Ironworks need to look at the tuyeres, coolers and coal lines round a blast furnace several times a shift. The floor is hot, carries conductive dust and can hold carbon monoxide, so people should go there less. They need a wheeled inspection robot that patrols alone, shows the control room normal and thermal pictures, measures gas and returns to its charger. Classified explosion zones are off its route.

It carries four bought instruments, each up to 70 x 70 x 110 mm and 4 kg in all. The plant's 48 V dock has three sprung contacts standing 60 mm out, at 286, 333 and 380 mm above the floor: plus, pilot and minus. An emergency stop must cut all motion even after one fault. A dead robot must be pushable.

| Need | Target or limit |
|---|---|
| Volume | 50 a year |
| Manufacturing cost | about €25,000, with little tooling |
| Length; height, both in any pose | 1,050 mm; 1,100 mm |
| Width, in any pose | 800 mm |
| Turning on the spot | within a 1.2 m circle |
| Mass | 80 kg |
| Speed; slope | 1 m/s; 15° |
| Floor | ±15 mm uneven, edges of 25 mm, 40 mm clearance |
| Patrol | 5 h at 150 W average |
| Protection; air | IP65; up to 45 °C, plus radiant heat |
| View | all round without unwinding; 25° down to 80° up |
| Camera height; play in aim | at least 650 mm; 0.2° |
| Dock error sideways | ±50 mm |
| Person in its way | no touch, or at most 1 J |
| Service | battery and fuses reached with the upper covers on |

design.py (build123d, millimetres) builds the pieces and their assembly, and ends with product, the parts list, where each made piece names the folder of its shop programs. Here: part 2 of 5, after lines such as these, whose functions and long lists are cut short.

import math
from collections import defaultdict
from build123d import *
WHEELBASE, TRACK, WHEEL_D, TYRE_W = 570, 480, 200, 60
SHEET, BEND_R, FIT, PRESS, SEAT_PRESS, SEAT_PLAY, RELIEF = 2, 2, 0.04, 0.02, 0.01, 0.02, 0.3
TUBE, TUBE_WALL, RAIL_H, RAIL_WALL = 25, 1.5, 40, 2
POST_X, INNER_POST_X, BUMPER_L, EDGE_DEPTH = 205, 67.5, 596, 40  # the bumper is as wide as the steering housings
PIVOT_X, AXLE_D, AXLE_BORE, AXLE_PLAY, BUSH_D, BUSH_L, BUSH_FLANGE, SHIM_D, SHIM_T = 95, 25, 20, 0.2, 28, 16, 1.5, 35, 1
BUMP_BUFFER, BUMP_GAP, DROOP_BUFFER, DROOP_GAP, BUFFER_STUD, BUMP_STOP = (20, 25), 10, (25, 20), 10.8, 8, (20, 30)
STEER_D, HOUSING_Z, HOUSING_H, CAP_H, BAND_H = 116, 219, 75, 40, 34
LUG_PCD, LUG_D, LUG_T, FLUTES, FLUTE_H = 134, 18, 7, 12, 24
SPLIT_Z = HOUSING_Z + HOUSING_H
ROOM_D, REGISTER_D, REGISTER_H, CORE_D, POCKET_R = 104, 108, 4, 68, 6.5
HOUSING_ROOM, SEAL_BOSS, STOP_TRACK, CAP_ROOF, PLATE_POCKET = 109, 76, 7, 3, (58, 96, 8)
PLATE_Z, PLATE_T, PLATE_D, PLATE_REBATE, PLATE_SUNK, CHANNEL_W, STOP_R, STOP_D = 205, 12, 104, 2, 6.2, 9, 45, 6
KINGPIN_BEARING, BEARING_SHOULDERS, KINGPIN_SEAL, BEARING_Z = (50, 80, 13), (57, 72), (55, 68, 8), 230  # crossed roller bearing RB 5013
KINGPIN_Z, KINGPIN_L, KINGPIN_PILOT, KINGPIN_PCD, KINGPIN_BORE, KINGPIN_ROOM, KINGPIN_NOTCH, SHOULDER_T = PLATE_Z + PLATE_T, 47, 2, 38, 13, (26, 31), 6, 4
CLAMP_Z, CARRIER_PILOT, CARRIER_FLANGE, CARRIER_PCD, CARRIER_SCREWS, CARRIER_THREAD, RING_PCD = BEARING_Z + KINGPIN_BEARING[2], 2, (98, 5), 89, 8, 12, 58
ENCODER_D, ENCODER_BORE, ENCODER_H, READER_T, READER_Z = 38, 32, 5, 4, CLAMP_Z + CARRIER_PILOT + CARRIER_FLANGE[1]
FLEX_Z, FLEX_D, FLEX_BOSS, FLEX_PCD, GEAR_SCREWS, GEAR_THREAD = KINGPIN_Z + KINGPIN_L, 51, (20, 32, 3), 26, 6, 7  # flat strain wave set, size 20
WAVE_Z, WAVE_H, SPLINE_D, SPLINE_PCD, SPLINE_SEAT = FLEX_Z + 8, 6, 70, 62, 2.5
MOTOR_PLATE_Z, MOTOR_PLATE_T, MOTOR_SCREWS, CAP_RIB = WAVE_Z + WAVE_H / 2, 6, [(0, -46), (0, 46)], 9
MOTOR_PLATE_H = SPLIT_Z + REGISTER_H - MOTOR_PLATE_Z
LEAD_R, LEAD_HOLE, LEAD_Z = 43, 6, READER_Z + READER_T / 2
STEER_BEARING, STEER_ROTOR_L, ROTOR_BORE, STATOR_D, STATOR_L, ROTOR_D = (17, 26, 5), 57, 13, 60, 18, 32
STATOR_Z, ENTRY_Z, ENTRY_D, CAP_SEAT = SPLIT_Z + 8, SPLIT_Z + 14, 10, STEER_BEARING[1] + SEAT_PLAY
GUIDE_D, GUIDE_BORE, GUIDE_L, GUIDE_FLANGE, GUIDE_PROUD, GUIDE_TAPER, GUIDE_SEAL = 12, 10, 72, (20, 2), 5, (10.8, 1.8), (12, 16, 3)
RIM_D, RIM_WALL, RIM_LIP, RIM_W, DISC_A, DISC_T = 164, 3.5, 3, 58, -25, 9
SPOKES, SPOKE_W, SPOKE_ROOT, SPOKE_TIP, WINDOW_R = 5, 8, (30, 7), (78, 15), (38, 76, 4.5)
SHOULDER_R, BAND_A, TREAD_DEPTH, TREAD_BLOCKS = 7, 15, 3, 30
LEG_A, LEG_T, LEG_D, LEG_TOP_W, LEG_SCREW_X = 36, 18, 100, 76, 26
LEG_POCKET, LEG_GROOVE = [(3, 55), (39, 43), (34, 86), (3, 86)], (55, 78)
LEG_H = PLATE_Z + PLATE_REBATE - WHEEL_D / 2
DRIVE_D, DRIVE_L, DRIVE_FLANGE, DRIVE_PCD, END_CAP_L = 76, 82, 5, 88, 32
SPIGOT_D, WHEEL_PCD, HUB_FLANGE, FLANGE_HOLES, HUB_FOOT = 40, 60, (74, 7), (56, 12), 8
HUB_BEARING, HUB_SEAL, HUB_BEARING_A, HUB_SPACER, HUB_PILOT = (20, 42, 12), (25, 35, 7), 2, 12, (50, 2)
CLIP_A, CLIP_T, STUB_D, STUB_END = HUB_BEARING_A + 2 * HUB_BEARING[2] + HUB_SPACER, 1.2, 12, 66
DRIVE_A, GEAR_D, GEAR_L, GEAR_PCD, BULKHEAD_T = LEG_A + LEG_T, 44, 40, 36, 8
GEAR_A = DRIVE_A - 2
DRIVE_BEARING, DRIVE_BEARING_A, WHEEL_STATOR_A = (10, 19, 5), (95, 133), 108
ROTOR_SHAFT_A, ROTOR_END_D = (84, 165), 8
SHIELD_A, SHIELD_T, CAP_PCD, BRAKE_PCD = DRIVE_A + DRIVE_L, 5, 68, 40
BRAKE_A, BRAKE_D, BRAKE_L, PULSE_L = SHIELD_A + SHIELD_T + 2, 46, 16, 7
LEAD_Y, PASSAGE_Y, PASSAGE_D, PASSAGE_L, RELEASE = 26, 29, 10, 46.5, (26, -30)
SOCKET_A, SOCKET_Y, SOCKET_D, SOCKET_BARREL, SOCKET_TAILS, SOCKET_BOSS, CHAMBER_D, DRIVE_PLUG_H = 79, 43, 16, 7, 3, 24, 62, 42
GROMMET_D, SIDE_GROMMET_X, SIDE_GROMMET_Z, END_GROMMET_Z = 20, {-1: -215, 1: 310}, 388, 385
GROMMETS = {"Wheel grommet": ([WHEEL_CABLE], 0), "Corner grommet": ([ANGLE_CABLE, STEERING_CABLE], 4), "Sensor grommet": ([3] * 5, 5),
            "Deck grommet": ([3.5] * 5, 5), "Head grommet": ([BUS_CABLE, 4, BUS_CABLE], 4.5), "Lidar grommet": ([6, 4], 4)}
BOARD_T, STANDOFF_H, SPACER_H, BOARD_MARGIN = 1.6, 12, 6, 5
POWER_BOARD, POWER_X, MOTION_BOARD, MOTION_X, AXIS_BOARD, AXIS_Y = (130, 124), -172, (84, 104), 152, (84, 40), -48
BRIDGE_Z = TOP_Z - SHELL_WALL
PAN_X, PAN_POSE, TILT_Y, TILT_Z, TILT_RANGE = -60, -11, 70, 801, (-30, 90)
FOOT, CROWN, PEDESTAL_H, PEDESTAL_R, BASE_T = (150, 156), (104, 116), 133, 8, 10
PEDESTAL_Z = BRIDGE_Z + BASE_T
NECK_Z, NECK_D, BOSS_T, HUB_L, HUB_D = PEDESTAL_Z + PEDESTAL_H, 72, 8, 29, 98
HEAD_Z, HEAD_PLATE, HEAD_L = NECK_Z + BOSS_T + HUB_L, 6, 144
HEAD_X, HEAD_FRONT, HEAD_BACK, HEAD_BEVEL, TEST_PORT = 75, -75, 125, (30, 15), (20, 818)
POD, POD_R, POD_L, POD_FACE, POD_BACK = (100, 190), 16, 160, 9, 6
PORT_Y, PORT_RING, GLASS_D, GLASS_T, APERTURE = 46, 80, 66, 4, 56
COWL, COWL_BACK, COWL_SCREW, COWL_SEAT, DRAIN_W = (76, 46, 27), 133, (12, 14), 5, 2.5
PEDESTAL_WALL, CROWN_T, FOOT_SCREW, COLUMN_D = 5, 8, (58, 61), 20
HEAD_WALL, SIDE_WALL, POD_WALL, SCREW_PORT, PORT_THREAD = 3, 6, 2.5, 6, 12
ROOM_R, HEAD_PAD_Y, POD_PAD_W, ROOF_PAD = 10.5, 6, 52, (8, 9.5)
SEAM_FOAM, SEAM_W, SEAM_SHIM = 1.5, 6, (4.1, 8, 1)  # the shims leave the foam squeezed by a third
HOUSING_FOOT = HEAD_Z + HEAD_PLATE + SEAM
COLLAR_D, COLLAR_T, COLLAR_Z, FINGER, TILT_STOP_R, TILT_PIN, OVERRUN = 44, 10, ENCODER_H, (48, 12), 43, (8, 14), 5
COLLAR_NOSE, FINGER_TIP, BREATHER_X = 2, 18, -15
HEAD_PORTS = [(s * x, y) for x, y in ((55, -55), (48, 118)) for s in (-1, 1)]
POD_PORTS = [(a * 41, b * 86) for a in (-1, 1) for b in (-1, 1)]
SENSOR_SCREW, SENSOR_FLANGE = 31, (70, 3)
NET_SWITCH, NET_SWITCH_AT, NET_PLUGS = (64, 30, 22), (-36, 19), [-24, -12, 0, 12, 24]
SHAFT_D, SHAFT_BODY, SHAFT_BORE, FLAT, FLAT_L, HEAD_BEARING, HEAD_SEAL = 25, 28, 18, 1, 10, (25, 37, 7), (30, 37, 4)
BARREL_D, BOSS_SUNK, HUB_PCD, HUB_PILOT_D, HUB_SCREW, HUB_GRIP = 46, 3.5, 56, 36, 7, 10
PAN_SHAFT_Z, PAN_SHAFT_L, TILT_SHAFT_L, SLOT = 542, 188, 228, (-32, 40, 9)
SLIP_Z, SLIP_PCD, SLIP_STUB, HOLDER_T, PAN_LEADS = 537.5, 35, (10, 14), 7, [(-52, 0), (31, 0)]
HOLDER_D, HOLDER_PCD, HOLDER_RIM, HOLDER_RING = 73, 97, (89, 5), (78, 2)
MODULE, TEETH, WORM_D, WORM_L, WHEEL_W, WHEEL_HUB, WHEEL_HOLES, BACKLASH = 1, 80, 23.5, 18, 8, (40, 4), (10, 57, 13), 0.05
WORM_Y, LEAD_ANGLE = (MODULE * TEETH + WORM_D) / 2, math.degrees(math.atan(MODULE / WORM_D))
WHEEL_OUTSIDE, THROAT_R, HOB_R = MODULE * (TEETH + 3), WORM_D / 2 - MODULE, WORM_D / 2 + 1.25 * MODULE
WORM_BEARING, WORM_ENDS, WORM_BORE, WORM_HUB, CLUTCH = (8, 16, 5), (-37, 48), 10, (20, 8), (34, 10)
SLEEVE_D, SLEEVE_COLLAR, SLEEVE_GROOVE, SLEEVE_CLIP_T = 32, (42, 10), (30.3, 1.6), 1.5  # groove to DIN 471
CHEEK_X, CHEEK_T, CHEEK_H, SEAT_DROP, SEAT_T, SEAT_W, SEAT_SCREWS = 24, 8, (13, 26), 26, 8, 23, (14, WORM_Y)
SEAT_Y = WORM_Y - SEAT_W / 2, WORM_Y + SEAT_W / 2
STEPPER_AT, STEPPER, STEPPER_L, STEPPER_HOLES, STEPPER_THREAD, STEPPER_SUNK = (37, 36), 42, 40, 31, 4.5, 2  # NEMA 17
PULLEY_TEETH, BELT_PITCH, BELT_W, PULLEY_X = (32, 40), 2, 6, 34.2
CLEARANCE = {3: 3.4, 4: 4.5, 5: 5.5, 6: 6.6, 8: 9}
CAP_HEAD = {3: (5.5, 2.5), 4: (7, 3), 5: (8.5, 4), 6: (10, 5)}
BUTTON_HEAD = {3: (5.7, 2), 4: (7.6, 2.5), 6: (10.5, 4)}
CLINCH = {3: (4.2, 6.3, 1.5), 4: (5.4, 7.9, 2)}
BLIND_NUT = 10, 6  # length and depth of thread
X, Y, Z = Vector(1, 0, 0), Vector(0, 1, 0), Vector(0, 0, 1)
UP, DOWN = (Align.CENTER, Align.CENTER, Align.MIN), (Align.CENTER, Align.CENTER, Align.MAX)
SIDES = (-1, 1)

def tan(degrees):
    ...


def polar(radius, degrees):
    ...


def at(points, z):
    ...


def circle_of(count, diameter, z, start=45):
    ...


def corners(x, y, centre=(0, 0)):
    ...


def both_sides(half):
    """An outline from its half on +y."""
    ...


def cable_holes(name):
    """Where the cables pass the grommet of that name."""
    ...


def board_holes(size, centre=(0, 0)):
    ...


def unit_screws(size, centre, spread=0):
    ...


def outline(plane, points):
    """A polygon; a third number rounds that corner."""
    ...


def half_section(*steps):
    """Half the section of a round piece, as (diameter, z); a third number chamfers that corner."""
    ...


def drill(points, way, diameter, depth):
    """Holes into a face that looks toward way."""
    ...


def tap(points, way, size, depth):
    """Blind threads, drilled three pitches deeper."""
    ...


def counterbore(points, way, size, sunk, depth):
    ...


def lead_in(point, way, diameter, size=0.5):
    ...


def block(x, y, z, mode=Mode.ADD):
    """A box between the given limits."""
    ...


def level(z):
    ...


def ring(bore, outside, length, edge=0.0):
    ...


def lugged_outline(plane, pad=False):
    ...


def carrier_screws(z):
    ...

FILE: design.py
def make_steering_cap():
    """Holds the steering motor's stator, its upper bearing in a sliding seat (H7), and on two ribs the motor plate; its cable leaves toward +x."""
    boss, bearing_top = STATOR_Z - SPLIT_Z, WAVE_Z + STEER_ROTOR_L + RELIEF - SPLIT_Z
    stator_top, roof, bore, guide = boss + STATOR_L, CAP_H - 4, CAP_SEAT, GUIDE_D
    with BuildPart() as cap:
        extrude(lugged_outline(Plane.XY), LUG_T)
        with Locations((0, 0, LUG_T)):
            Cylinder(STEER_D / 2, CAP_H - LUG_T, align=UP, rotation=(0, 0, 45))
        chamfer(cap.edges().sort_by(Axis.Z)[-1], 2.5)
        revolve(half_section((0, 0), (REGISTER_D, 0), (REGISTER_D, REGISTER_H), (STATOR_D, REGISTER_H),
                             (STATOR_D, stator_top), (STATOR_D - 6, stator_top), (STATOR_D - 6, stator_top + 4), (bore, stator_top + 4), (bore, bearing_top),
                             (STEER_BEARING[1] - 3, bearing_top), (STEER_BEARING[1] - 3, roof), (guide, roof), (guide, CAP_H), (0, CAP_H)), Axis.Z, mode=Mode.SUBTRACT)
        lead_in((0, 0, 0), -Z, REGISTER_D)
        lead_in((0, 0, REGISTER_H), -Z, STATOR_D)
        lead_in((0, 0, stator_top + 4), -Z, bore)
        lead_in((0, 0, CAP_H), Z, GUIDE_D)
        with BuildSketch(level(REGISTER_H)) as pockets:
            Circle(ROOM_D / 2)
            Circle(CORE_D / 2, mode=Mode.SUBTRACT)
            Rectangle(CAP_RIB, STEER_D, mode=Mode.SUBTRACT)
            fillet(pockets.vertices().filter_by(lambda v: abs(v.Y) > 1), POCKET_R)
        extrude(amount=CAP_H - CAP_ROOF - REGISTER_H, mode=Mode.SUBTRACT)
        block((STATOR_D / 2 - 5, CORE_D / 2 + 2), (-7, 7), (REGISTER_H, boss + 13), Mode.SUBTRACT)
        tap(at(MOTOR_SCREWS, REGISTER_H), -Z, 4, 11)
        drill(circle_of(4, LUG_PCD, LUG_T), Z, CLEARANCE[5], LUG_T)
        drill([(STEER_D / 2, 0, ENTRY_Z - SPLIT_Z)], X, ENTRY_D, 10)
    return cap.part


def make_kingpin():
    """Its shoulder lies on the bearing, its neck takes the encoder's ring, and its spigot centres the flexspline."""
    d, shoulder, spigot, (room_d, room_l) = KINGPIN_BEARING[0], BEARING_SHOULDERS[0], FLEX_BOSS[0] - SEAT_PRESS, KINGPIN_ROOM
    foot, top = -KINGPIN_PILOT, KINGPIN_L + FLEX_BOSS[2]
    seat, clamp, neck = (z - KINGPIN_Z for z in (BEARING_Z, CLAMP_Z, READER_Z))
    with BuildPart() as kingpin:
        revolve(half_section((room_d, foot, 1), (d - FIT, foot, 0.5), (d - FIT, seat - 1), (d, seat), (d, clamp), (shoulder, clamp), (shoulder, clamp + SHOULDER_T, 0.5),
                             (ENCODER_BORE + 3, clamp + SHOULDER_T), (ENCODER_BORE + 3, neck), (ENCODER_BORE, neck), (ENCODER_BORE, KINGPIN_L, 0.5), (spigot, KINGPIN_L), (spigot, top, 0.3),
                             (GUIDE_SEAL[1], top, 0.3), (GUIDE_SEAL[1], top - GUIDE_SEAL[2]), (KINGPIN_BORE, top - GUIDE_SEAL[2]), (KINGPIN_BORE, foot + room_l), (room_d, foot + room_l)), Axis.Z)
        block((-CHANNEL_W / 2, CHANNEL_W / 2), (0, d), (foot, foot + KINGPIN_NOTCH), Mode.SUBTRACT)
        tap(circle_of(4, KINGPIN_PCD, foot), -Z, 6, 14)
        tap(circle_of(GEAR_SCREWS, FLEX_PCD, KINGPIN_L, 0), Z, 3, GEAR_THREAD)
    return kingpin.part


def make_seal_sleeve():
    """The lip seal runs on it."""
    return ring(KINGPIN_BEARING[0], KINGPIN_SEAL[0], BEARING_Z - KINGPIN_Z, 0.5)


READER_SCREWS = circle_of(4, RING_PCD, READER_Z)[:2]


def make_spline_carrier():
    """Clamps the bearing's outer ring, and centres the circular spline from the same bore. The encoder's reader hangs inside it."""
    (flange_d, flange_t), pilot, room, outside = CARRIER_FLANGE, KINGPIN_BEARING[1] - PRESS, BEARING_SHOULDERS[1], SPLINE_D + 4
    reader, floor, seat = CARRIER_PILOT + flange_t + READER_T, FLEX_Z - 1 - CLAMP_Z, WAVE_Z - CLAMP_Z
    with BuildPart() as carrier:
        revolve(half_section((room, 0), (pilot, 0, 0.3), (pilot, CARRIER_PILOT), (flange_d, CARRIER_PILOT), (flange_d, CARRIER_PILOT + flange_t, 0.5), (room + 6, CARRIER_PILOT + flange_t),
                             (room + 6, reader + 3), (outside, reader + 5), (outside, seat + SPLINE_SEAT), (SPLINE_D, seat + SPLINE_SEAT, 0.3), (SPLINE_D, seat), (FLEX_D + 2, seat),
                             (FLEX_D + 2, floor), (RING_PCD - 8, floor), (RING_PCD - 8, reader), (room, reader)), Axis.Z)
        drill(carrier_screws(CARRIER_PILOT), -Z, CLEARANCE[4], flange_t)
        tap(circle_of(GEAR_SCREWS, SPLINE_PCD, seat, 0), Z, 3, GEAR_THREAD)
        tap([(x, y, reader) for x, y, _ in READER_SCREWS], -Z, 4, 8)
        drill([(0, flange_d / 2, LEAD_Z - CLAMP_Z)], Y, LEAD_HOLE, (flange_d - room) / 2 + 1)
    return carrier.part


def make_motor_plate():
    """Screwed into the cap."""
    h, flange, (_, bore, width) = MOTOR_PLATE_H, MOTOR_PLATE_H - MOTOR_PLATE_T, STEER_BEARING
    with BuildPart() as plate:
        revolve(half_section((SPLINE_D, 0, 0.5), (SPLINE_D + 4, 0), (SPLINE_D + 4, flange), (REGISTER_D - 2 * FIT, flange, 0.5), (REGISTER_D - 2 * FIT, h, 0.5), (bore - SEAT_PRESS, h, 0.5),
                             (bore - SEAT_PRESS, h - width), (bore - 3, h - width), (bore - 3, flange - 0.5), (SPLINE_D, flange - 0.5)), Axis.Z)
        drill(at(MOTOR_SCREWS, h), Z, CLEARANCE[4], MOTOR_PLATE_T)
    return plate.part


def make_steering_rotor_shaft():
    d, _, width = STEER_BEARING
    lower, collar, upper = MOTOR_PLATE_Z + MOTOR_PLATE_H - WAVE_Z, STATOR_Z - WAVE_Z, STEER_ROTOR_L - width
    with BuildPart() as shaft:
        revolve(half_section((ROTOR_BORE, 0), (d, 0, 0.5), (d, lower), (d + 2, lower), (d + 2, lower + 1), (d + 4, lower + 1), (d + 4, collar), (d + 2, collar), (d + 2, upper, 0.3),
                             (d, upper), (d, STEER_ROTOR_L, 0.5), (ROTOR_BORE, STEER_ROTOR_L)), Axis.Z)
        block((d / 2 - 0.5, d), (-d, d), (0, WAVE_H), Mode.SUBTRACT)
    return shaft.part


def make_guide_tube():
    """Keeps the wheel's cable off the spinning rotor. A reamed hole centres it, its flange squares it on the cap, and its taper opens the lip seal."""
    (flange_d, flange_t), (tip, taper), d = GUIDE_FLANGE, GUIDE_TAPER, GUIDE_D - PRESS
    with BuildPart() as guide:
        revolve(half_section((GUIDE_BORE, -GUIDE_L), (tip, -GUIDE_L), (d, taper - GUIDE_L), (d, 0), (flange_d, 0), (flange_d, flange_t, 0.3), (GUIDE_D, flange_t),
                             (GUIDE_D, flange_t + GUIDE_PROUD, 0.3), (GUIDE_BORE, flange_t + GUIDE_PROUD)), Axis.Z)
    return guide.part


LEG_SCREWS = [(s * LEG_SCREW_X, LEG_A + LEG_T / 2) for s in SIDES]


def make_steering_plate():
    """The wheel's cable lies in a channel whose floor shields it from the tyre."""
    with BuildPart() as plate:
        with BuildSketch() as shape:
            Circle(PLATE_D / 2)
            Rectangle(LEG_TOP_W, DRIVE_A, align=(Align.CENTER, Align.MIN))
            fillet(shape.vertices().filter_by_position(Axis.Y, 1, LEG_A), POCKET_R + 2)
        extrude(amount=PLATE_T)
        block((-PLATE_D, PLATE_D), (LEG_A, DRIVE_A), (0, PLATE_REBATE), Mode.SUBTRACT)
        with BuildSketch(level(PLATE_REBATE)):
            with Locations((0, DRIVE_A)):
                SlotOverall(2 * DRIVE_A, CHANNEL_W, rotation=90)
        extrude(amount=PLATE_T, mode=Mode.SUBTRACT)
        with BuildSketch() as pockets:  # under the outboard half, which carries only the stop pin
            Circle(PLATE_POCKET[1] / 2)
            Circle(PLATE_POCKET[0] / 2, mode=Mode.SUBTRACT)
            Rectangle(4 * STOP_D, PLATE_D, mode=Mode.SUBTRACT)
            split(bisect_by=Plane.XZ)
            fillet(pockets.vertices(), POCKET_R)
        extrude(amount=PLATE_POCKET[2], mode=Mode.SUBTRACT)
        drill([(0, 0, PLATE_T)], Z, KINGPIN_BEARING[0], KINGPIN_PILOT + RELIEF)
        lead_in((0, 0, PLATE_T), Z, KINGPIN_BEARING[0], 0.3)
        counterbore(circle_of(4, KINGPIN_PCD, 0), -Z, 6, PLATE_SUNK, PLATE_T)
        counterbore(at(LEG_SCREWS, PLATE_T), Z, 6, 5, PLATE_T)
        drill([(0, -STOP_R, PLATE_T)], Z, STOP_D - PRESS, PLATE_T)
    return plate.part


# ---------------------------------------------------------------- Wheel and drive, about the axle; +z is inboard, +y is up

def make_leg():
    x, y = polar(LEG_D / 2, math.degrees(math.atan2(LEG_H, LEG_TOP_W / 2) - math.acos(LEG_D / math.hypot(2 * LEG_H, LEG_TOP_W))))
    with BuildPart() as leg:
        extrude(outline(Plane.XY, [(-x, y), (x, y), (LEG_TOP_W / 2, LEG_H), (-LEG_TOP_W / 2, LEG_H)]), LEG_T)
        Cylinder(LEG_D / 2, LEG_T, align=UP)
        drill([(0, 0, LEG_T)], Z, HUB_BEARING[1] - 4, LEG_T)
        for z, way, d, depth in ((0, -Z, *HUB_PILOT), (LEG_T, Z, GEAR_D, DRIVE_A - GEAR_A + RELIEF)):
            drill([(0, 0, z)], way, d, depth)
            lead_in((0, 0, z), way, d)
        for s in SIDES:  # pockets toward the wheel
            extrude(outline(Plane.XY, [(s * x, y, POCKET_R) for x, y in LEG_POCKET]), LEG_T - 4, dir=Z, mode=Mode.SUBTRACT)
        with BuildSketch():
            Circle(LEG_GROOVE[1] / 2)
            Circle(LEG_GROOVE[0] / 2, mode=Mode.SUBTRACT)
        extrude(amount=LEG_T - 4, mode=Mode.SUBTRACT)
        drill(circle_of(4, DRIVE_PCD, LEG_T), Z, CLEARANCE[5], LEG_T)
        tap([(x, LEG_H, LEG_T / 2) for x, _ in LEG_SCREWS], Y, 6, 13)
    return leg.part


def make_hub_housing():
    pilot_d, pilot_l, bore, nose = HUB_PILOT[0], HUB_PILOT[1] - RELIEF, HUB_BEARING[1], HUB_BEARING_A - HUB_SEAL[2] - 1
    with BuildPart() as housing:
        revolve(half_section((HUB_SEAL[1], nose), (52, nose, 1), (52, LEG_A - HUB_FOOT), (LEG_D, LEG_A - HUB_FOOT, 1), (LEG_D, LEG_A, 0.5), (pilot_d - FIT, LEG_A), (pilot_d - FIT, LEG_A + pilot_l, 0.5),
                             (bore, LEG_A + pilot_l, 0.5), (bore, HUB_BEARING_A), (HUB_SEAL[1], HUB_BEARING_A, 0.5)), Axis.Z)
        drill(circle_of(4, DRIVE_PCD, LEG_A), Z, 5, HUB_FOOT)
    return housing.part


def make_hub_spacer():
    return ring(HUB_BEARING[1] - 5, HUB_BEARING[1] - 0.2, HUB_SPACER)


def make_hub_shaft():
    (flange_d, flange_t), face, d = HUB_FLANGE, DISC_A + DISC_T, HUB_BEARING[0]
    groove, stub = CLIP_A + CLIP_T + 0.1, STUB_D - FIT
    with BuildPart() as shaft:
        revolve(half_section((0, face + 2), (SPIGOT_D - 10, face + 2), (SPIGOT_D - 10, DISC_A + 1, 0.5), (SPIGOT_D - FIT, DISC_A + 1, 1), (SPIGOT_D - FIT, face), (flange_d, face, 0.5),
                             (flange_d, face + flange_t, 0.5), (HUB_SEAL[0], face + flange_t), (HUB_SEAL[0], HUB_BEARING_A, 1), (d, HUB_BEARING_A), (d, CLIP_A), (d - 1, CLIP_A),
                             (d - 1, groove), (d, groove), (d, groove + 3, 1), (stub, groove + 3), (stub, STUB_END, 1), (0, STUB_END)), Axis.Z)
        drill(circle_of(SPOKES, WHEEL_PCD, face, 90), -Z, 6, flange_t)
        drill(circle_of(SPOKES, FLANGE_HOLES[0], face, -90), -Z, FLANGE_HOLES[1], flange_t)
        block((-d, d), (STUB_D / 2 - FLAT, d), (GEAR_A - 1, STUB_END), Mode.SUBTRACT)
    return shaft.part


def make_drive_housing():
    """The reducer lies before its bulkhead, the motor behind it. A boss holds the socket's back 14 above the reducer, so that the leads turn
    in the chamber round it; a passage takes them through the bulkhead and past the stator."""
    wall, (_, bore, width) = GEAR_A + GEAR_L - DRIVE_A, DRIVE_BEARING
    back, stator, socket = wall + BULKHEAD_T, WHEEL_STATOR_A - DRIVE_A, SOCKET_A - DRIVE_A
    front = socket - SOCKET_BOSS / 2
    with BuildPart() as housing:
        revolve(half_section((DRIVE_D - 8, 0, 0.5), (LEG_D, 0, 0.5), (LEG_D, DRIVE_FLANGE, 0.5), (DRIVE_D, DRIVE_FLANGE), (DRIVE_D, DRIVE_L, 0.5), (STATOR_D, DRIVE_L, 0.5), (STATOR_D, stator),
                             (STATOR_D - 1, stator), (STATOR_D - 1, back), (bore + SEAT_PLAY, back, 0.5), (bore + SEAT_PLAY, back - width), (bore - 3, back - width), (bore - 3, wall), (GEAR_D, wall),
                             (GEAR_D, wall - 2, 0.5), (CHAMBER_D, wall - 2), (CHAMBER_D, front), (DRIVE_D - 8, front)), Axis.Z)
        with BuildSketch(level(front)) as boss:
            Circle(DRIVE_D / 2)
            Rectangle(SOCKET_BOSS, SOCKET_Y, align=(Align.CENTER, Align.MIN))
            fillet(boss.vertices().filter_by_position(Axis.Y, 1, DRIVE_D / 2), POCKET_R + 2)
            Circle(DRIVE_D / 2 - 2, mode=Mode.SUBTRACT)
        extrude(amount=SOCKET_BOSS)
        drill(circle_of(4, DRIVE_PCD, DRIVE_FLANGE), Z, CLEARANCE[5], DRIVE_FLANGE)
        drill(circle_of(GEAR_SCREWS, GEAR_PCD, back, 0), Z, CLEARANCE[3], BULKHEAD_T)
        drill([(0, PASSAGE_Y, DRIVE_L)], Z, PASSAGE_D, PASSAGE_L)
        drill([(0, SOCKET_Y, socket)], Y, SOCKET_D, SOCKET_Y - LEAD_Y)  # M16 x 1
        tap(circle_of(3, CAP_PCD, DRIVE_L, 30), Z, 3, 8)
    return housing.part


def make_wheel_rotor_shaft():
    (start, end), (front, rear), (d, _, width) = ROTOR_SHAFT_A, DRIVE_BEARING_A, DRIVE_BEARING
    with BuildPart() as shaft:
        revolve(half_section((0, start), (ROTOR_END_D, start, 0.5), (ROTOR_END_D, front - 1), (d, front - 1, 0.3), (d, front + width), (d + 2, front + width), (d + 2, WHEEL_STATOR_A - 4),
                             (d + 5, WHEEL_STATOR_A - 4), (d + 5, WHEEL_STATOR_A), (d + 2, WHEEL_STATOR_A), (d + 2, rear, 0.3), (d, rear), (d, rear + width + 1, 0.3),
                             (ROTOR_END_D, rear + width + 1), (ROTOR_END_D, end, 0.5), (0, end)), Axis.Z)
        for span in ((start, GEAR_A + GEAR_L), (BRAKE_A, end)):
            block((-d, d), (ROTOR_END_D / 2 - 0.5, d), span, Mode.SUBTRACT)
    return shaft.part


def make_end_shield():
    (_, bore, width), front, spigot = DRIVE_BEARING, DRIVE_BEARING_A[1] - SHIELD_A, STATOR_D - FIT
    with BuildPart() as shield:
        revolve(half_section((bore + SEAT_PLAY, front, 0.5), (spigot, front, 0.5), (spigot, 0), (DRIVE_D, 0, 0.5), (DRIVE_D, SHIELD_T, 0.5), (spigot, SHIELD_T), (spigot, SHIELD_T + 2, 0.5),
                             (bore - 3, SHIELD_T + 2), (bore - 3, front + width + RELIEF), (bore + SEAT_PLAY, front + width + RELIEF)), Axis.Z)
        drill(circle_of(3, CAP_PCD, SHIELD_T, 30), Z, CLEARANCE[3], SHIELD_T)
        drill(circle_of(2, BRAKE_PCD, SHIELD_T + 2, 0), Z, 3, 10)
        drill([(0, PASSAGE_Y, SHIELD_T + 2)], Z, PASSAGE_D, SHIELD_T + 2 - front)
    return shield.part


def make_end_cap():
    with BuildPart() as cap:
        revolve(half_section((STATOR_D, 0, 0.5), (DRIVE_D, 0, 0.5), (DRIVE_D, END_CAP_L, 0.5), (0, END_CAP_L), (0, END_CAP_L - 3), (STATOR_D, END_CAP_L - 3)), Axis.Z)
        counterbore(circle_of(3, CAP_PCD, END_CAP_L, 30), Z, 3, 3.2, END_CAP_L)
        drill([(*polar(*RELEASE), END_CAP_L)], Z, 4, 3)  # a key reaches the brake's release screw through it
    return cap.part


def make_rim():
    """Five pairs of spokes."""
    inside, out, (hub_r, outer_r, corner) = RIM_D - 2 * RIM_WALL, -RIM_W / 2, WINDOW_R
    with BuildPart() as rim:
        revolve(half_section((SPIGOT_D, DISC_A), (inside, DISC_A), (inside, out, 1), (RIM_D + 2 * RIM_LIP, out, 0.5), (RIM_D + 2 * RIM_LIP, out + RIM_LIP), (RIM_D, out + RIM_LIP),
                             (RIM_D, -out, 1), (inside, -out, 0.5), (inside, DISC_A + DISC_T), (SPIGOT_D, DISC_A + DISC_T, 0.5)), Axis.Z)
        with BuildSketch(level(DISC_A)) as windows:
            Circle(outer_r)
            Circle(hub_r, mode=Mode.SUBTRACT)
            for angle, s in ((90 + 360 * k / SPOKES, s) for k in range(SPOKES) for s in SIDES):
                root, tip = (Vector(polar(r, angle + s * spread)) for r, spread in (SPOKE_ROOT, SPOKE_TIP))
                with Locations(Location(root, (tip - root).get_signed_angle(X))):
                    Rectangle(2 * outer_r, SPOKE_W, align=(Align.MIN, Align.CENTER), mode=Mode.SUBTRACT)
            offset(amount=-corner)
            offset(amount=corner)
        extrude(amount=DISC_T, mode=Mode.SUBTRACT)
        drill(circle_of(SPOKES, WHEEL_PCD, DISC_A, 90), -Z, CLEARANCE[6], DISC_T)
    return rim.part


def make_tyre():
    r, w, seat, lip = WHEEL_D / 2, TYRE_W / 2, RIM_D / 2, RIM_LIP - RIM_W / 2
    grooves = [(x, s * BAND_A / 2 + t) for s in SIDES for x, t in ((r, -2), (r - TREAD_DEPTH, -1.5), (r - TREAD_DEPTH, 1.5), (r, 2))]
    with BuildPart() as tyre:
        revolve(outline(Plane.XZ, [(seat, lip), (seat + RIM_LIP + 0.3, lip), (seat + RIM_LIP + 0.3, -w), (r, -w, SHOULDER_R), *grooves, (r, w, SHOULDER_R), (seat, w)]), Axis.Z)
        for s in SIDES:
            with BuildSketch(level(s * BAND_A)):
                with PolarLocations(r, TREAD_BLOCKS, s * 90 / TREAD_BLOCKS + 90):
                    Rectangle(2 * TREAD_DEPTH, 5)
            extrude(amount=s * w, mode=Mode.SUBTRACT)
    return tyre.part


# ---------------------------------------------------------------- Pedestal and head

def frustum(inset, low, high):
    """The pedestal's taper between two heights, so far inside its skin."""
    with BuildPart() as part:
        for z in (low, high):
            with BuildSketch(level(z)):
                RectangleRounded(*(a + (b - a) * z / PEDESTAL_H - 2 * inset for a, b in zip(FOOT, CROWN)), max(PEDESTAL_R - inset, 4))
        loft()
    return part.part


def pedestal_room(stock=0):
    """The pedestal's hollow, and so far below its foot. A column in each corner takes a screw."""
    with BuildPart() as room:
        add(frustum(PEDESTAL_WALL, -stock - 1, PEDESTAL_H - CROWN_T))
        fillet(room.edges().group_by(Axis.Z)[-1], 3)
        with Locations(at(corners(FOOT_SCREW[0] + 5, FOOT_SCREW[1] + 5), -stock - 1)):
            Cone(COLUMN_D / 2 + 3, COLUMN_D / 2 + 6, PEDESTAL_H, align=UP, mode=Mode.SUBTRACT)
    hollow = room.part.solids().sort_by(SortBy.VOLUME)[-1]
    return hollow.fillet(3, [e for e in hollow.faces().filter_by(GeomType.CONE).edges() if e.bounding_box().size.Z > 1])


def make_pedestal():
    with BuildPart() as pedestal:
        add(frustum(0, 0, PEDESTAL_H))
        add(pedestal_room(), mode=Mode.SUBTRACT)
        drill([(0, 0, PEDESTAL_H)], Z, BARREL_D, CROWN_T)
        lead_in((0, 0, PEDESTAL_H), Z, BARREL_D)
        drill(circle_of(4, RING_PCD, PEDESTAL_H), Z, 4, CROWN_T)
        tap(at(corners(*FOOT_SCREW), 0), -Z, 6, 14)
    return pedestal.part


SEAT_HOLES = [(s * SEAT_SCREWS[0], SEAT_SCREWS[1]) for s in SIDES]
AXIS_HOLES = board_holes(AXIS_BOARD, (0, AXIS_Y))
NET_SCREWS = [(x, y) for y, x in unit_screws(NET_SWITCH, NET_SWITCH_AT[::-1])]
READER_HOLES = [polar(RING_PCD / 2, 45 * s) for s in SIDES]


def make_pan_base():
    with BuildPart() as base:
        with BuildSketch():
            RectangleRounded(*FOOT, PEDESTAL_R)
        extrude(amount=BASE_T)
        drill([(0, 0, 0)], -Z, HEAD_BEARING[1] - 4, BASE_T)
        drill([(0, 0, 0)], -Z, HEAD_BEARING[1] - SEAT_PRESS, HEAD_BEARING[2])
        lead_in((0, 0, 0), -Z, HEAD_BEARING[1])
        counterbore(at(SEAT_HOLES, 0), -Z, 4, 5, BASE_T)
        for points, d in ((at(corners(*FOOT_SCREW), 0), CLEARANCE[6]), (at(READER_HOLES, 0) + circle_of(3, HOLDER_PCD, 0, 0), 4), (at(AXIS_HOLES, 0), 3), (at(PAN_LEADS, 0), ENTRY_D)):
            drill(points, -Z, d, BASE_T)
    return base.part


def make_slip_ring_holder():
    """A cup under the pan base, sealed by an O-ring: it shuts encoder and lower bearing off from the dust."""
    height, (rim_d, rim_t), (groove, cord) = BRIDGE_Z - SLIP_Z + HOLDER_T, HOLDER_RIM, HOLDER_RING
    with BuildPart() as holder:
        Cylinder(HOLDER_D / 2 + 3, height, align=UP)
        with BuildSketch(level(height)):
            Circle(rim_d / 2)
            with PolarLocations(rim_d / 2, 3):
                SlotCenterToCenter(HOLDER_PCD - rim_d, 12)
        extrude(amount=-rim_t)
        drill([(0, 0, height)], Z, HOLDER_D, height - HOLDER_T)
        with BuildSketch(level(height)):
            Circle(groove / 2 + 1.3 * cord)
            Circle(groove / 2, mode=Mode.SUBTRACT)
        extrude(amount=-0.75 * cord, mode=Mode.SUBTRACT)
        drill(circle_of(3, HOLDER_PCD, height, 0), Z, CLEARANCE[4], rim_t)
        drill([(0, 0, 0)], -Z, 23, HOLDER_T)
        drill(circle_of(3, SLIP_PCD, 0, 0), -Z, 2.3, HOLDER_T)
    return holder.part


def make_bearing_boss():
    """The same on the pedestal and on both sides of the head."""
    bore, shoulder, width, barrel = HEAD_BEARING[1] - SEAT_PRESS, HEAD_BEARING[1] - 4, HEAD_BEARING[2], BARREL_D - FIT
    with BuildPart() as boss:
        revolve(half_section((shoulder, -SIDE_WALL), (barrel, -SIDE_WALL, 0.5), (barrel, 0), (NECK_D, 0, 0.5), (NECK_D, BOSS_T, 0.5), (bore, BOSS_T, 0.5), (bore, -width / 2),
                             (shoulder, -width / 2)), Axis.Z)
        counterbore(circle_of(4, RING_PCD, BOSS_T), Z, 4, BOSS_SUNK, BOSS_T)
    return boss.part


def make_hub():
    """Joins a shaft to the head or to a pod; its nose runs in the boss's seal and bears on the bearing."""
    nose, pilot = HEAD_BEARING[2] / 2 - BOSS_T, HUB_PILOT_D - FIT
    with BuildPart() as hub:
        revolve(half_section((SHAFT_D, nose, 0.5), (HEAD_SEAL[0], nose, 0.5), (HEAD_SEAL[0], 1), (NECK_D, 1, 0.5), (NECK_D, 13), (HUB_D, HUB_L - 3), (HUB_D, HUB_L, 0.5), (pilot, HUB_L),
                             (pilot, HUB_L + 2, 0.5), (SHAFT_D, HUB_L + 2)), Axis.Z)
        counterbore(circle_of(4, HUB_PCD, 1), -Z, 4, HUB_L - 1 - HUB_GRIP, HUB_L)
        drill([(0, NECK_D / 2, HUB_SCREW)], Y, 6, NECK_D / 2)
    return hub.part


def shaft_steps(length, shoulders):
    """A head shaft as (diameter, from, to): its ends pass the bearings freely, and its body lies between them."""
    low, high = shoulders
    ends = [0, low - HEAD_BEARING[2], low, high, high + HEAD_BEARING[2] + RELIEF, length]
    return list(zip((SHAFT_D - FIT, SHAFT_D, SHAFT_BODY - PRESS, SHAFT_D, SHAFT_D - FIT), ends, ends[1:]))

def hollow_shaft(length, shoulders, flats):
    """A shaft along z, with flats on +y for set screws, listed by the diameter that they are on."""
    outside = [(d, z, 0.5) if z in (0, length) or d > SHAFT_D else (d, z) for d, *ends in shaft_steps(length, shoulders) for z in ends]
    with BuildPart() as shaft:
        revolve(half_section((SHAFT_BORE, 0, 0.5), *outside, (SHAFT_BORE, length, 0.5)), Axis.Z)
        for d, places in flats.items():
            for z in places:
                block((-d, d), (d / 2 - FLAT, d), (z - FLAT_L / 2, z + FLAT_L / 2), Mode.SUBTRACT)
    return shaft.part


GROOVE, PAN_GROOVE = (SHAFT_D - 1.1, CLIP_T + 0.1), BRIDGE_Z - ENCODER_H - PAN_SHAFT_Z  # to DIN 471
SLEEVE_SCREW = -(WHEEL_W + SLEEVE_COLLAR[1]) / 2
TILT_WHEEL_X, HUB_SCREW_X, COLLAR_SCREW_X = HEAD_X - SIDE_WALL - SEAT_DROP, HEAD_X + BOSS_T + HUB_SCREW, SIDE_WALL + COLLAR_Z + COLLAR_T / 2 - HEAD_X
PAN_FLATS = {SHAFT_D: [NECK_Z + BOSS_T + HUB_SCREW - PAN_SHAFT_Z], SHAFT_BODY: [PEDESTAL_Z + SEAT_DROP + SLEEVE_SCREW - PAN_SHAFT_Z]}
PAN_SHOULDERS = BRIDGE_Z + HEAD_BEARING[2] - PAN_SHAFT_Z, NECK_Z - HEAD_BEARING[2] / 2 - RELIEF - PAN_SHAFT_Z
TILT_FLATS = {SHAFT_D: [TILT_SHAFT_L / 2 + s * HUB_SCREW_X for s in SIDES], SHAFT_BODY: [TILT_SHAFT_L / 2 + x for x in (COLLAR_SCREW_X, TILT_WHEEL_X - SLEEVE_SCREW)]}
TILT_SHOULDERS = [TILT_SHAFT_L / 2 + s * (HEAD_X - HEAD_BEARING[2] / 2) - RELIEF * (s > 0) for s in SIDES]


def make_pan_shaft():
    low = PAN_GROOVE - GROOVE[1]
    with BuildPart() as shaft:
        add(hollow_shaft(PAN_SHAFT_L, PAN_SHOULDERS, PAN_FLATS))
        revolve(half_section((GROOVE[0], low), (SHAFT_D + 1, low), (SHAFT_D + 1, PAN_GROOVE), (GROOVE[0], PAN_GROOVE)), Axis.Z, mode=Mode.SUBTRACT)
    return shaft.part


def make_tilt_shaft():
    """The pods' cables enter by its slot."""
    with BuildPart() as shaft:
        add(hollow_shaft(TILT_SHAFT_L, TILT_SHOULDERS, TILT_FLATS))
        with BuildSketch(Plane((0, 0, TILT_SHAFT_L / 2 + SLOT[0]), x_dir=Z, z_dir=Y)):
            SlotOverall(*SLOT[1:])
        extrude(amount=SHAFT_D, mode=Mode.SUBTRACT)
    return shaft.part


TILT_STOPS = [polar(TILT_STOP_R, 180 - end - s * (OVERRUN + math.degrees(math.asin((FINGER[1] + TILT_PIN[0]) / 2 / TILT_STOP_R)))) for s, end in zip(SIDES, TILT_RANGE)]


def make_stop_collar():
    """Its finger, on -x, meets a pin just beyond each end of the tilt, so that no hand can wind up the cables.
    Its nose carries the encoder's ring, and lies in the bearing boss until the shaft is in."""
    length, width = FINGER
    with BuildPart() as collar:
        with BuildSketch(level(COLLAR_Z)) as shape:
            Circle(COLLAR_D / 2)
            Rectangle(length, width, align=(Align.MAX, Align.CENTER))
            fillet(shape.vertices().filter_by_position(Axis.X, -COLLAR_D / 2, 0), POCKET_R)
        extrude(amount=COLLAR_T)
        block((-length, FINGER_TIP - length), (-width / 2, width / 2), (1, COLLAR_Z))
        with Locations((0, 0, COLLAR_Z)):
            Cylinder(ENCODER_BORE / 2, COLLAR_Z + COLLAR_NOSE, align=DOWN)
        drill([(0, 0, -COLLAR_NOSE)], -Z, SHAFT_BODY, COLLAR_NOSE + COLLAR_Z + COLLAR_T)
        lead_in((0, 0, COLLAR_Z + COLLAR_T), Z, SHAFT_BODY)
        drill([(0, COLLAR_D / 2, COLLAR_Z + COLLAR_T / 2)], Y, 6, COLLAR_D / 2)
    return collar.part


WORM_SEAT = CHEEK_X + CHEEK_T - WORM_BEARING[2] + 1
WORM_CLIP, WORM_SCREW = WORM_SEAT + WORM_BEARING[2] + 0.05, (WORM_L + WORM_HUB[1]) / 2


def make_worm_shaft():
    """Flats take the set screws of worm and pulley, and an E-clip at each end the thrust."""
    d, body, seat, clip = WORM_BEARING[0], WORM_BORE - PRESS, WORM_SEAT, WORM_CLIP
    with BuildPart() as shaft:
        revolve(half_section((0, WORM_ENDS[0]), (d, WORM_ENDS[0], 0.5), (d, -clip - 0.75), (6, -clip - 0.75), (6, -clip), (d, -clip), (d, -seat), (body, -seat, 0.3),
                             (body, seat, 0.3), (d, seat), (d, clip), (6, clip), (6, clip + 0.75), (d, clip + 0.75), (d, WORM_ENDS[1], 0.5), (0, WORM_ENDS[1])), Axis.Z)
        for diameter, span in ((WORM_BORE, (WORM_SCREW - 4, WORM_SCREW + 4)), (d, (PULLEY_X + 2, WORM_ENDS[1]))):
            block((diameter / 2 - 0.5, d), (-d, d), span, Mode.SUBTRACT)
    return shaft.part


def worm_blank():
    (hub_d, hub_l), tip, end = WORM_HUB, WORM_D + 2 * MODULE, WORM_L / 2
    with BuildPart() as blank:
        revolve(half_section((WORM_BORE, -end), (tip, -end, 1), (tip, end, 1), (hub_d, end), (hub_d, end + hub_l, 0.5), (WORM_BORE, end + hub_l, 0.5)), Axis.Z)
    return blank.part


def make_worm():
    """Module 1, one start, right hand."""
    lead, tip, root = math.pi * MODULE, WORM_D / 2 + MODULE, WORM_D / 2 - 1.25 * MODULE
    gap = lambda r: lead / 4 + (r - WORM_D / 2) * tan(20)
    groove = outline(Plane.XZ, [(root, -gap(root)), (tip + 0.2, -gap(tip + 0.2)), (tip + 0.2, gap(tip + 0.2)), (root, gap(root))])
    turn = Solid.sweep(groove.face(), Wire([Edge.make_helix(lead, lead, WORM_D / 2)]), is_frenet=True)
    with BuildPart() as worm:
        add(worm_blank())
        for k in range(-4, 4):
            add(Pos(0, 0, k * lead) * turn, mode=Mode.SUBTRACT)
        drill([(WORM_HUB[0] / 2, 0, WORM_SCREW)], X, 3, WORM_HUB[0] / 2)
    return worm.part


def make_wheel_sleeve():
    """Worm wheel and tolerance ring are pressed on it on the bench."""
    (collar_d, collar_l), (groove_d, groove_w), w = SLEEVE_COLLAR, SLEEVE_GROOVE, WHEEL_W / 2
    seat, groove = SLEEVE_D - PRESS, w + WHEEL_HUB[1]
    with BuildPart() as sleeve:
        revolve(half_section((SHAFT_BODY, -w - collar_l, 0.5), (collar_d, -w - collar_l, 0.5), (collar_d, -w), (seat, -w), (seat, groove), (groove_d, groove), (groove_d, groove + groove_w),
                             (seat, groove + groove_w), (seat, groove + 4, 0.5), (SHAFT_BODY, groove + 4, 0.5)), Axis.Z)
        drill([(-collar_d / 2, 0, SLEEVE_SCREW)], -X, 6, collar_d / 2)
    return sleeve.part


def worm_wheel_blank():
    (hub_d, hub_l), w = WHEEL_HUB, WHEEL_W / 2
    with BuildPart() as blank:
        revolve(half_section((SLEEVE_D, -w, 0.5), (WHEEL_OUTSIDE, -w), (WHEEL_OUTSIDE, w), (hub_d, w), (hub_d, w + hub_l, 0.5), (CLUTCH[0], w + hub_l, 0.5), (CLUTCH[0], w + hub_l - CLUTCH[1]),
                             (SLEEVE_D, w + hub_l - CLUTCH[1])), Axis.Z)
    return blank.part


def make_worm_wheel():
    """Throated: each gap wraps round the worm, which lies on +y, so that the flanks bear along a line.
    It drives its shaft through a tolerance ring, which slips before a tooth yields."""
    pitch_r = MODULE * TEETH / 2
    base_r, worm_axis = pitch_r * math.cos(math.radians(20)), Axis((0, WORM_Y, 0), X)
    involute = lambda r: math.degrees(math.tan(a := math.acos(base_r / r)) - a)
    half = lambda r: math.degrees((math.pi * MODULE / 2 + BACKLASH) / 2 / pitch_r) + involute(r) - involute(pitch_r)
    radii = [WORM_Y - HOB_R, pitch_r, WORM_Y - THROAT_R + RELIEF]
    with BuildPart() as cutter:
        with BuildSketch():
            with BuildLine():
                right, left = ([polar(r, 90 + s * half(r)) for r in radii] for s in SIDES)
                ThreePointArc(*right)
                Line(right[-1], left[-1])
                ThreePointArc(*left[::-1])
                Line(left[0], right[0])
            make_face()
        revolve(axis=worm_axis, revolution_arc=120)
    gap = cutter.part.rotate(worm_axis, -60).rotate(Axis.Y, -LEAD_ANGLE)
    with BuildPart() as wheel:
        add(worm_wheel_blank())
        Torus(WORM_Y, THROAT_R, mode=Mode.SUBTRACT)
        with PolarLocations(0, TEETH, 180 / TEETH):
            add(gap, mode=Mode.SUBTRACT)
        drill(circle_of(*WHEEL_HOLES[:2], WHEEL_W / 2), Z, WHEEL_HOLES[2], WHEEL_W)
    return wheel.part


STEPPER_SCREWS = [(CHEEK_X + CHEEK_T, y, z) for y, z in corners(STEPPER_HOLES / 2, STEPPER_HOLES / 2, STEPPER_AT)]


def make_worm_bracket():
    """Carries worm and stepper."""
    out, seat, top = CHEEK_X + CHEEK_T, SEAT_T - SEAT_DROP, STEPPER_AT[1] + STEPPER / 2
    low, high = CHEEK_H
    shape = [(-out, -SEAT_DROP), (out, -SEAT_DROP), (out, high), (CHEEK_X, high), (CHEEK_X, seat, POCKET_R), (-CHEEK_X, seat, POCKET_R), (-CHEEK_X, low), (-out, low)]
    with BuildPart() as bracket:
        extrude(outline(Plane.XZ.offset(-SEAT_Y[0]), shape), SEAT_Y[1] - SEAT_Y[0], dir=Y)
        block((CHEEK_X, out), (STEPPER_AT[0] - STEPPER / 2, STEPPER_AT[0] + STEPPER / 2), (top - STEPPER, top))
        drill([(out, WORM_Y, 0)], X, WORM_BEARING[1] - SEAT_PRESS, 2 * out)
        drill([(out, *STEPPER_AT)], X, 24, CHEEK_T)
        drill(STEPPER_SCREWS, X, 4, CHEEK_T)
        drill(STEPPER_SCREWS, X, 7, STEPPER_SUNK)
        drill(at(SEAT_HOLES, -SEAT_DROP), -Z, 4, SEAT_T)
    return bracket.part


def head_outline(plane, side=0, wall=0):
    """The eight-sided plan of the head, so far inside its sides and its other walls."""
    x, front, back = HEAD_X - side, HEAD_FRONT + wall, HEAD_BACK - wall
    a, b = (bevel - side + 0.41 * wall for bevel in HEAD_BEVEL)
    half = [(x - a, front, 4), (x, front + a, 4), (x, back - b, 4), (x - b, back, 4)]
    return outline(plane, half + [(-x, y, r) for x, y, r in half[::-1]])


def milled_room(inside, pads, ports):
    """The room within the walls, less the pads that take bearings or hubs and the bosses of the screws, as a long cutter leaves it."""
    with BuildSketch() as room:
        add(inside)
        for x, y in pads:
            with Locations((sum(x) / 2, sum(y) / 2)):
                Rectangle(abs(x[1] - x[0]), y[1] - y[0], mode=Mode.SUBTRACT)
        with Locations(ports):
            Circle(SCREW_PORT, mode=Mode.SUBTRACT)
        offset(amount=-ROOM_R)
        offset(amount=ROOM_R)
    return room.sketch


def make_head_housing():
    """Milled hollow, with a boss in each corner for the screws of lid and floor."""
    axis, pads = TILT_Z - HOUSING_FOOT, [((s * (HEAD_X - SIDE_WALL), s * HEAD_X), (HEAD_PAD_Y, HEAD_BACK)) for s in SIDES]
    with BuildPart() as housing:
        extrude(head_outline(Plane.XY), HEAD_L)
        extrude(milled_room(head_outline(Plane.XY, HEAD_WALL, HEAD_WALL), pads, HEAD_PORTS), HEAD_L, dir=Z, mode=Mode.SUBTRACT)
        for z, way in ((0, -Z), (HEAD_L, Z)):
            tap(at(HEAD_PORTS, z), way, 4, PORT_THREAD)
        for s in SIDES:
            drill([(s * HEAD_X, TILT_Y, axis)], X * s, BARREL_D, SIDE_WALL)
            lead_in((s * HEAD_X, TILT_Y, axis), X * s, BARREL_D)
            drill([(s * HEAD_X, TILT_Y + y, axis + z) for y, z, _ in circle_of(4, RING_PCD, 0)], X * s, 4, SIDE_WALL)
        drill([(HEAD_X, TILT_Y - y, axis + z) for z, y in SEAT_HOLES], X, CLEARANCE[4], SIDE_WALL)
        drill([(-HEAD_X, TEST_PORT[0], TEST_PORT[1] - HOUSING_FOOT)], -X, 4, SIDE_WALL)  # for the leak test; a screw plugs it
        drill([(-HEAD_X, TILT_Y + y, axis + z) for y, z in TILT_STOPS], -X, TILT_PIN[0] - PRESS, SIDE_WALL)
    return housing.part


def seam_gasket(outside, inside, ports):
    """A band that passes inside each screw's shim."""
    with BuildPart() as gasket:
        with BuildSketch():
            add(inside)
            with Locations(ports):
                Circle(SCREW_PORT + 1, mode=Mode.SUBTRACT)
            room = offset(amount=-1)
        extrude(outside, SEAM_FOAM, dir=Z)
        extrude(room, SEAM_FOAM, dir=Z, mode=Mode.SUBTRACT)
        drill(at(ports, 0), -Z, SEAM_SHIM[1], SEAM_FOAM)
    return gasket.part


def make_head_gasket():
    return seam_gasket(head_outline(Plane.XY), head_outline(Plane.XY, SEAM_W - 1, SEAM_W - 1), HEAD_PORTS)


def make_head_floor():
    with BuildPart() as floor:
        extrude(head_outline(Plane.XY), HEAD_PLATE)
        counterbore(at(HEAD_PORTS, 0), -Z, 4, 2.5, HEAD_PLATE)
        for points, d in (([(0, 0, 0)], HUB_PILOT_D), (circle_of(4, HUB_PCD, 0) + at(NET_SCREWS, 0), 4), (at(AXIS_HOLES, 0), 3)):
            drill(points, -Z, d, HEAD_PLATE)
        lead_in((0, 0, 0), -Z, HUB_PILOT_D)
    return floor.part


def make_head_lid():
    with BuildPart() as lid:
        extrude(head_outline(Plane.XY), HEAD_PLATE)
        chamfer(lid.edges().group_by(Axis.Z)[-1], 1.5)
        extrude(head_outline(Plane.XY, 20, 20), HEAD_PLATE / 2, mode=Mode.SUBTRACT)
        counterbore(at(HEAD_PORTS, HEAD_PLATE), Z, 4, 2.5, HEAD_PLATE)
    return lid.part


POD_AXIS = POD_FACE - TILT_Y
COWL_SCREWS = [(COWL_SCREW[0], s * COWL_SCREW[1]) for s in SIDES]
SENSOR_SCREWS = [(s * SENSOR_SCREW, y + s * SENSOR_SCREW) for y in (PORT_Y, -PORT_Y) for s in SIDES]


def pod_outline(inset):
    return outline(Plane.XY, both_sides([(s * (POD[0] / 2 - inset), POD[1] / 2 - inset, POD_R - inset) for s in SIDES]))


def make_left_pod():
    """Milled hollow, and looks along +z; a pad on its -x wall takes the hub, and one under its roof the cowl's screws, in blind threads."""
    w, h = POD
    pad = (-w / 2, SIDE_WALL - w / 2), (-POD_PAD_W / 2, POD_PAD_W / 2)
    roof = [COWL_SCREW[0] + s * ROOF_PAD[0] / 2 for s in SIDES], (h / 2 - ROOF_PAD[1], h / 2)
    with BuildPart() as pod:
        extrude(pod_outline(0), POD_L, dir=-Z)
        for pads, depth in (([pad, roof], POD_L), ([pad], POD_L / 2)):
            extrude(milled_room(pod_outline(POD_WALL), pads, POD_PORTS), depth, dir=-Z, mode=Mode.SUBTRACT)
        for z, way in ((0, Z), (-POD_L, -Z)):
            tap(at(POD_PORTS, z), way, 4, PORT_THREAD)
        drill([(-w / 2, 0, POD_AXIS)], -X, HUB_PILOT_D, SIDE_WALL)
        lead_in((-w / 2, 0, POD_AXIS), -X, HUB_PILOT_D)
        drill([(-w / 2, y, POD_AXIS + z) for y, z, _ in circle_of(4, HUB_PCD, 0)], -X, 4, SIDE_WALL)
        tap([(x, h / 2, z - COWL_BACK) for x, z in COWL_SCREWS], Y, 3, 6)
        drill([(BREATHER_X, h / 2, -COWL_BACK)], Y, 6, POD_WALL)  # breather under a membrane
    return pod.part


def make_right_pod():
    return mirror(make_left_pod(), Plane.YZ)


def make_pod_gasket():
    return seam_gasket(pod_outline(0), pod_outline(SEAM_W - 1), POD_PORTS)


def pod_plate(thickness, sunk):
    with BuildPart() as plate:
        with BuildSketch():
            RectangleRounded(*POD, POD_R)
        extrude(amount=thickness)
        chamfer(plate.edges().group_by(Axis.Z)[-1], 1)
        counterbore(at(POD_PORTS, thickness), Z, 4, sunk, thickness)
    return plate.part


def make_pod_face():
    ports = [(0, s * PORT_Y, POD_FACE) for s in SIDES]
    with BuildPart() as face:
        add(pod_plate(POD_FACE, 4.5))
        for d, depth in ((PORT_RING, 2.5), (GLASS_D + 2, GLASS_T + 0.5), (APERTURE, POD_FACE)):
            drill(ports, Z, d, depth)
        tap(at(SENSOR_SCREWS, 0), -Z, 3, 5.8)
    return face.part


def make_pod_back():
    with BuildPart() as back:
        add(pod_plate(POD_BACK, 2.5))
        with BuildSketch():
            RectangleRounded(POD[0] - 18, POD[1] - 36, 8)
        extrude(amount=POD_BACK / 2, mode=Mode.SUBTRACT)
    return back.part


def make_cowl():
    """Shelters a pod's breather; it is highest toward the middle of the head, on -x."""
    w, depth, h = COWL
    with BuildPart() as cowl:
        extrude(outline(Plane.XZ, [(-w / 2, 0), (w / 2, 0), (w / 2, 3), (-w / 2 + 18, h, 14), (-w / 2, h, 6)]), depth / 2, both=True)
        extrude(outline(Plane.XZ, [(3 - w / 2, 0), (3, 0), (3, 11), (16 - w / 2, h - 4), (3 - w / 2, h - 4)]), depth / 2 - 3, both=True, mode=Mode.SUBTRACT)
        counterbore(at(COWL_SCREWS, h), Z, 3, h - COWL_SEAT, h)
        for s, (x, y) in zip(SIDES, COWL_SCREWS):  # drains of the counterbores and of the breather's room
            block((x - DRAIN_W / 2, x + DRAIN_W / 2), (y, s * depth), (COWL_SEAT, COWL_SEAT + DRAIN_W), Mode.SUBTRACT)
        block((-w, 0), (-DRAIN_W, DRAIN_W), (0, DRAIN_W), Mode.SUBTRACT)
    return cowl.part


# ---------------------------------------------------------------- Circuit boards

def board(size):
    with BuildPart() as part:
        with BuildSketch():
            RectangleRounded(*size, 2)
            with Locations(board_holes(size)):
                Circle(1.6, mode=Mode.SUBTRACT)
        extrude(amount=BOARD_T)
    return part.part


def make_power_board():
    return board(POWER_BOARD)


def make_motion_board():
    return board(MOTION_BOARD)


def make_axis_board():
    return board(AXIS_BOARD)


# ---------------------------------------------------------------- Bought parts, drawn simply to their sizes

def turned(*steps):
    with BuildPart() as part:
        revolve(half_section(*steps), Axis.Z)
    return part.part


def hexagon(flats, z, height, mode=Mode.ADD):
    with BuildSketch(level(z)) as sketch:
        RegularPolygon(flats / 2, 6, major_radius=False)
    extrude(sketch.sketch, height, mode=mode)


def cap_screw(size, length):
    (head, key), tip = CAP_HEAD[size], 0.12 * size
    with BuildPart() as screw:
        revolve(half_section((0, -length), (size, -length, tip), (size, 0), (head, 0), (head, size, 0.08 * size), (0, size)), Axis.Z)
        hexagon(key, size, -0.55 * size, Mode.SUBTRACT)
    return screw.part


def button_screw(size, length):
    (head, key), high = BUTTON_HEAD[size], 0.55 * size
    with BuildPart() as screw:
        revolve(half_section((0, -length), (size, -length, 0.12 * size), (size, 0), (head, 0), (head, 0.15 * high), (0.8 * head, 0.62 * high), (1.2 * key, high), (0, high)), Axis.Z)
        hexagon(key, high, -0.7 * high, Mode.SUBTRACT)
    return screw.part


def set_screw(size, length):
    with BuildPart() as screw:
        revolve(half_section((0, -length), (size, -length, 0.1 * size), (size, 0), (0, 0)), Axis.Z)
        hexagon(size / 2, 0, -0.45 * size, Mode.SUBTRACT)
    return screw.part


def tapping_screw(length):
    return turned((0, -length), (0.6, -length), (2.9, 2.3 - length), (2.9, 0), (5.5, 0), (5.5, 2.4, 0.9), (0, 2.4))


def pin(diameter, length):
    return turned((0, 0), (diameter, 0, 0.5), (diameter, length, 0.5), (0, length))


def nut(size, flats, height):
    with BuildPart() as part:
        hexagon(flats, 0, height)
        drill([(0, 0, 0)], -Z, size, height)
    return part.part


def nylon_nut():
    with BuildPart() as part:
        hexagon(8, 0, 4.7)
        revolve(half_section((0, 4.7), (7.5, 4.7), (6.4, 6.2), (0, 6.2)), Axis.Z)
        drill([(0, 0, 0)], -Z, 5, 6.2)
    return part.part


def clinch_nut(size):
    shank, body, height = CLINCH[size]
    return turned((size, -0.9), (shank, -0.9), (shank, 0), (body, 0), (body, height), (size, height))


def blind_nut(size):
    """A clinch nut with a closed end."""
    shank, body, _ = CLINCH[size]
    return turned((size, -0.9), (shank, -0.9), (shank, 0), (body, 0), (body, BLIND_NUT[0], 1), (0, BLIND_NUT[0]), (0, BLIND_NUT[1]), (size, BLIND_NUT[1]))


def standoff():
    return turned((0, 0), (CLINCH[3][0], 0), (CLINCH[3][0], STANDOFF_H), (3, STANDOFF_H), (3, STANDOFF_H - BLIND_NUT[1]), (0, STANDOFF_H - BLIND_NUT[1]))


def spacer():
    with BuildPart() as part:
        hexagon(5.5, 0, SPACER_H)
        Cylinder(1.5, 6, align=DOWN)
        drill([(0, 0, SPACER_H)], Z, 3, SPACER_H - 1)
    return part.part


def inner_ring(bore, outside, width):
    return ring(bore, bore + 0.32 * (outside - bore), width, 0.3)


def outer_ring(bore, outside, width, flange=0):
    """With its balls and seals, which lie a little below the faces."""
    inside, race = bore + 0.32 * (outside - bore) + 0.3, outside - 0.3 * (outside - bore)
    rim = [(outside, width - 1), (flange, width - 1), (flange, width)] if flange else [(outside, width, 0.3)]
    return turned((inside, 0.3), (race, 0.3), (race, 0), (outside, 0, 0.3), *rim, (race, width), (race, width - 0.3), (inside, width - 0.3))


def lip_seal(bore, outside, width):
    return turned((bore, 0), (outside, 0, 0.4), (outside, width), (outside - 2, width), (outside - 2, 1.2), (bore + 2.4, 1.2), (bore + 2.4, width - 1), (bore, width - 1))


def circlip(groove, outside, thickness=CLIP_T, gap=3):
    with BuildPart() as clip:
        add(ring(groove, outside, thickness))
        block((-gap / 2, gap / 2), (0, outside), (0, thickness), Mode.SUBTRACT)
    return clip.part


def bush():
    bore, outside, end = AXLE_D + PRESS, BUSH_D + FIT, BUSH_FLANGE - BUSH_L
    return turned((bore, end), (outside, end, 0.5), (outside, 0), (SHIM_D, 0), (SHIM_D, BUSH_FLANGE), (bore, BUSH_FLANGE))


def buffer(diameter, height, tip):
    return turned((0, -BUFFER_STUD), (6, -BUFFER_STUD, 0.6), (6, 0), (diameter, 0), (tip, height, 0.5), (0, height))


def bump_stop():
    d, length = BUMP_STOP
    with BuildPart() as stop:
        revolve(half_section((0, 0), (d, 0, 1), (d, length), (0, length)), Axis.Z)
        hexagon(d / 2, length, -12, Mode.SUBTRACT)
    return stop.part


def tube_plug(height, wall):
    rib = wall - PRESS
    with BuildPart() as plug:
        block((0, 2), (-TUBE / 2, TUBE / 2), (-height / 2, height / 2))
        block((-10, 0), (rib - TUBE / 2, TUBE / 2 - rib), (rib - height / 2, height / 2 - rib))
        block((-10, 0), (wall + 2 - TUBE / 2, TUBE / 2 - wall - 2), (wall + 2 - height / 2, height / 2 - wall - 2), Mode.SUBTRACT)
    return plug.part


def safety_edge():
    with BuildPart() as edge:
        extrude(outline(Plane.XZ, [(0, -11), (EDGE_DEPTH, -8, 6), (EDGE_DEPTH, 8, 6), (0, 11)]), BUMPER_L / 2, both=True)
    return edge.part


def grommet(name):
    """Its neck is drawn free, and is squeezed by a sixth; its holes are drawn as the cables stretch them."""
    d, neck = GROMMET_D, GROMMET_D + 2
    with BuildPart() as part:
        revolve(half_section((0, -SHEET - 2), (d + 2.6, -SHEET - 2, 0.8), (d + 2.6, -SHEET), (neck, -SHEET), (neck, 0), (d + 6, 0), (d + 6, 2.5, 1), (0, 2.5)), Axis.Z)
        for hole, diameter in zip(at(cable_holes(name), 2.5), GROMMETS[name][0]):
            drill([hole], Z, diameter, SHEET + 4.5)
    return part.part


def cable_sleeve(bore):
    return turned((bore, -6), (ENTRY_D + 0.6, -6, 0.8), (ENTRY_D + 0.6, 0), (ENTRY_D + 3, 0), (ENTRY_D + 3, 3), (8, 14), (bore, 14))


def drive_socket():
    """The tails of its contacts are drawn as one."""
    back, tails = -SOCKET_BARREL, -SOCKET_BARREL - SOCKET_TAILS
    with BuildPart() as socket:
        revolve(half_section((0, tails), (SOCKET_D - 4, tails), (SOCKET_D - 4, back), (SOCKET_D, back, 0.6), (SOCKET_D, 11, 0.6), (0, 11)), Axis.Z)
        hexagon(18, 0, 3)
    return socket.part


def drive_plug():
    return turned((SOCKET_D, 3), (20, 3, 0.5), (20, 15, 0.5), (18, 15), (18, DRIVE_PLUG_H - 10), (12, DRIVE_PLUG_H), (0, DRIVE_PLUG_H), (0, 11), (SOCKET_D, 11))
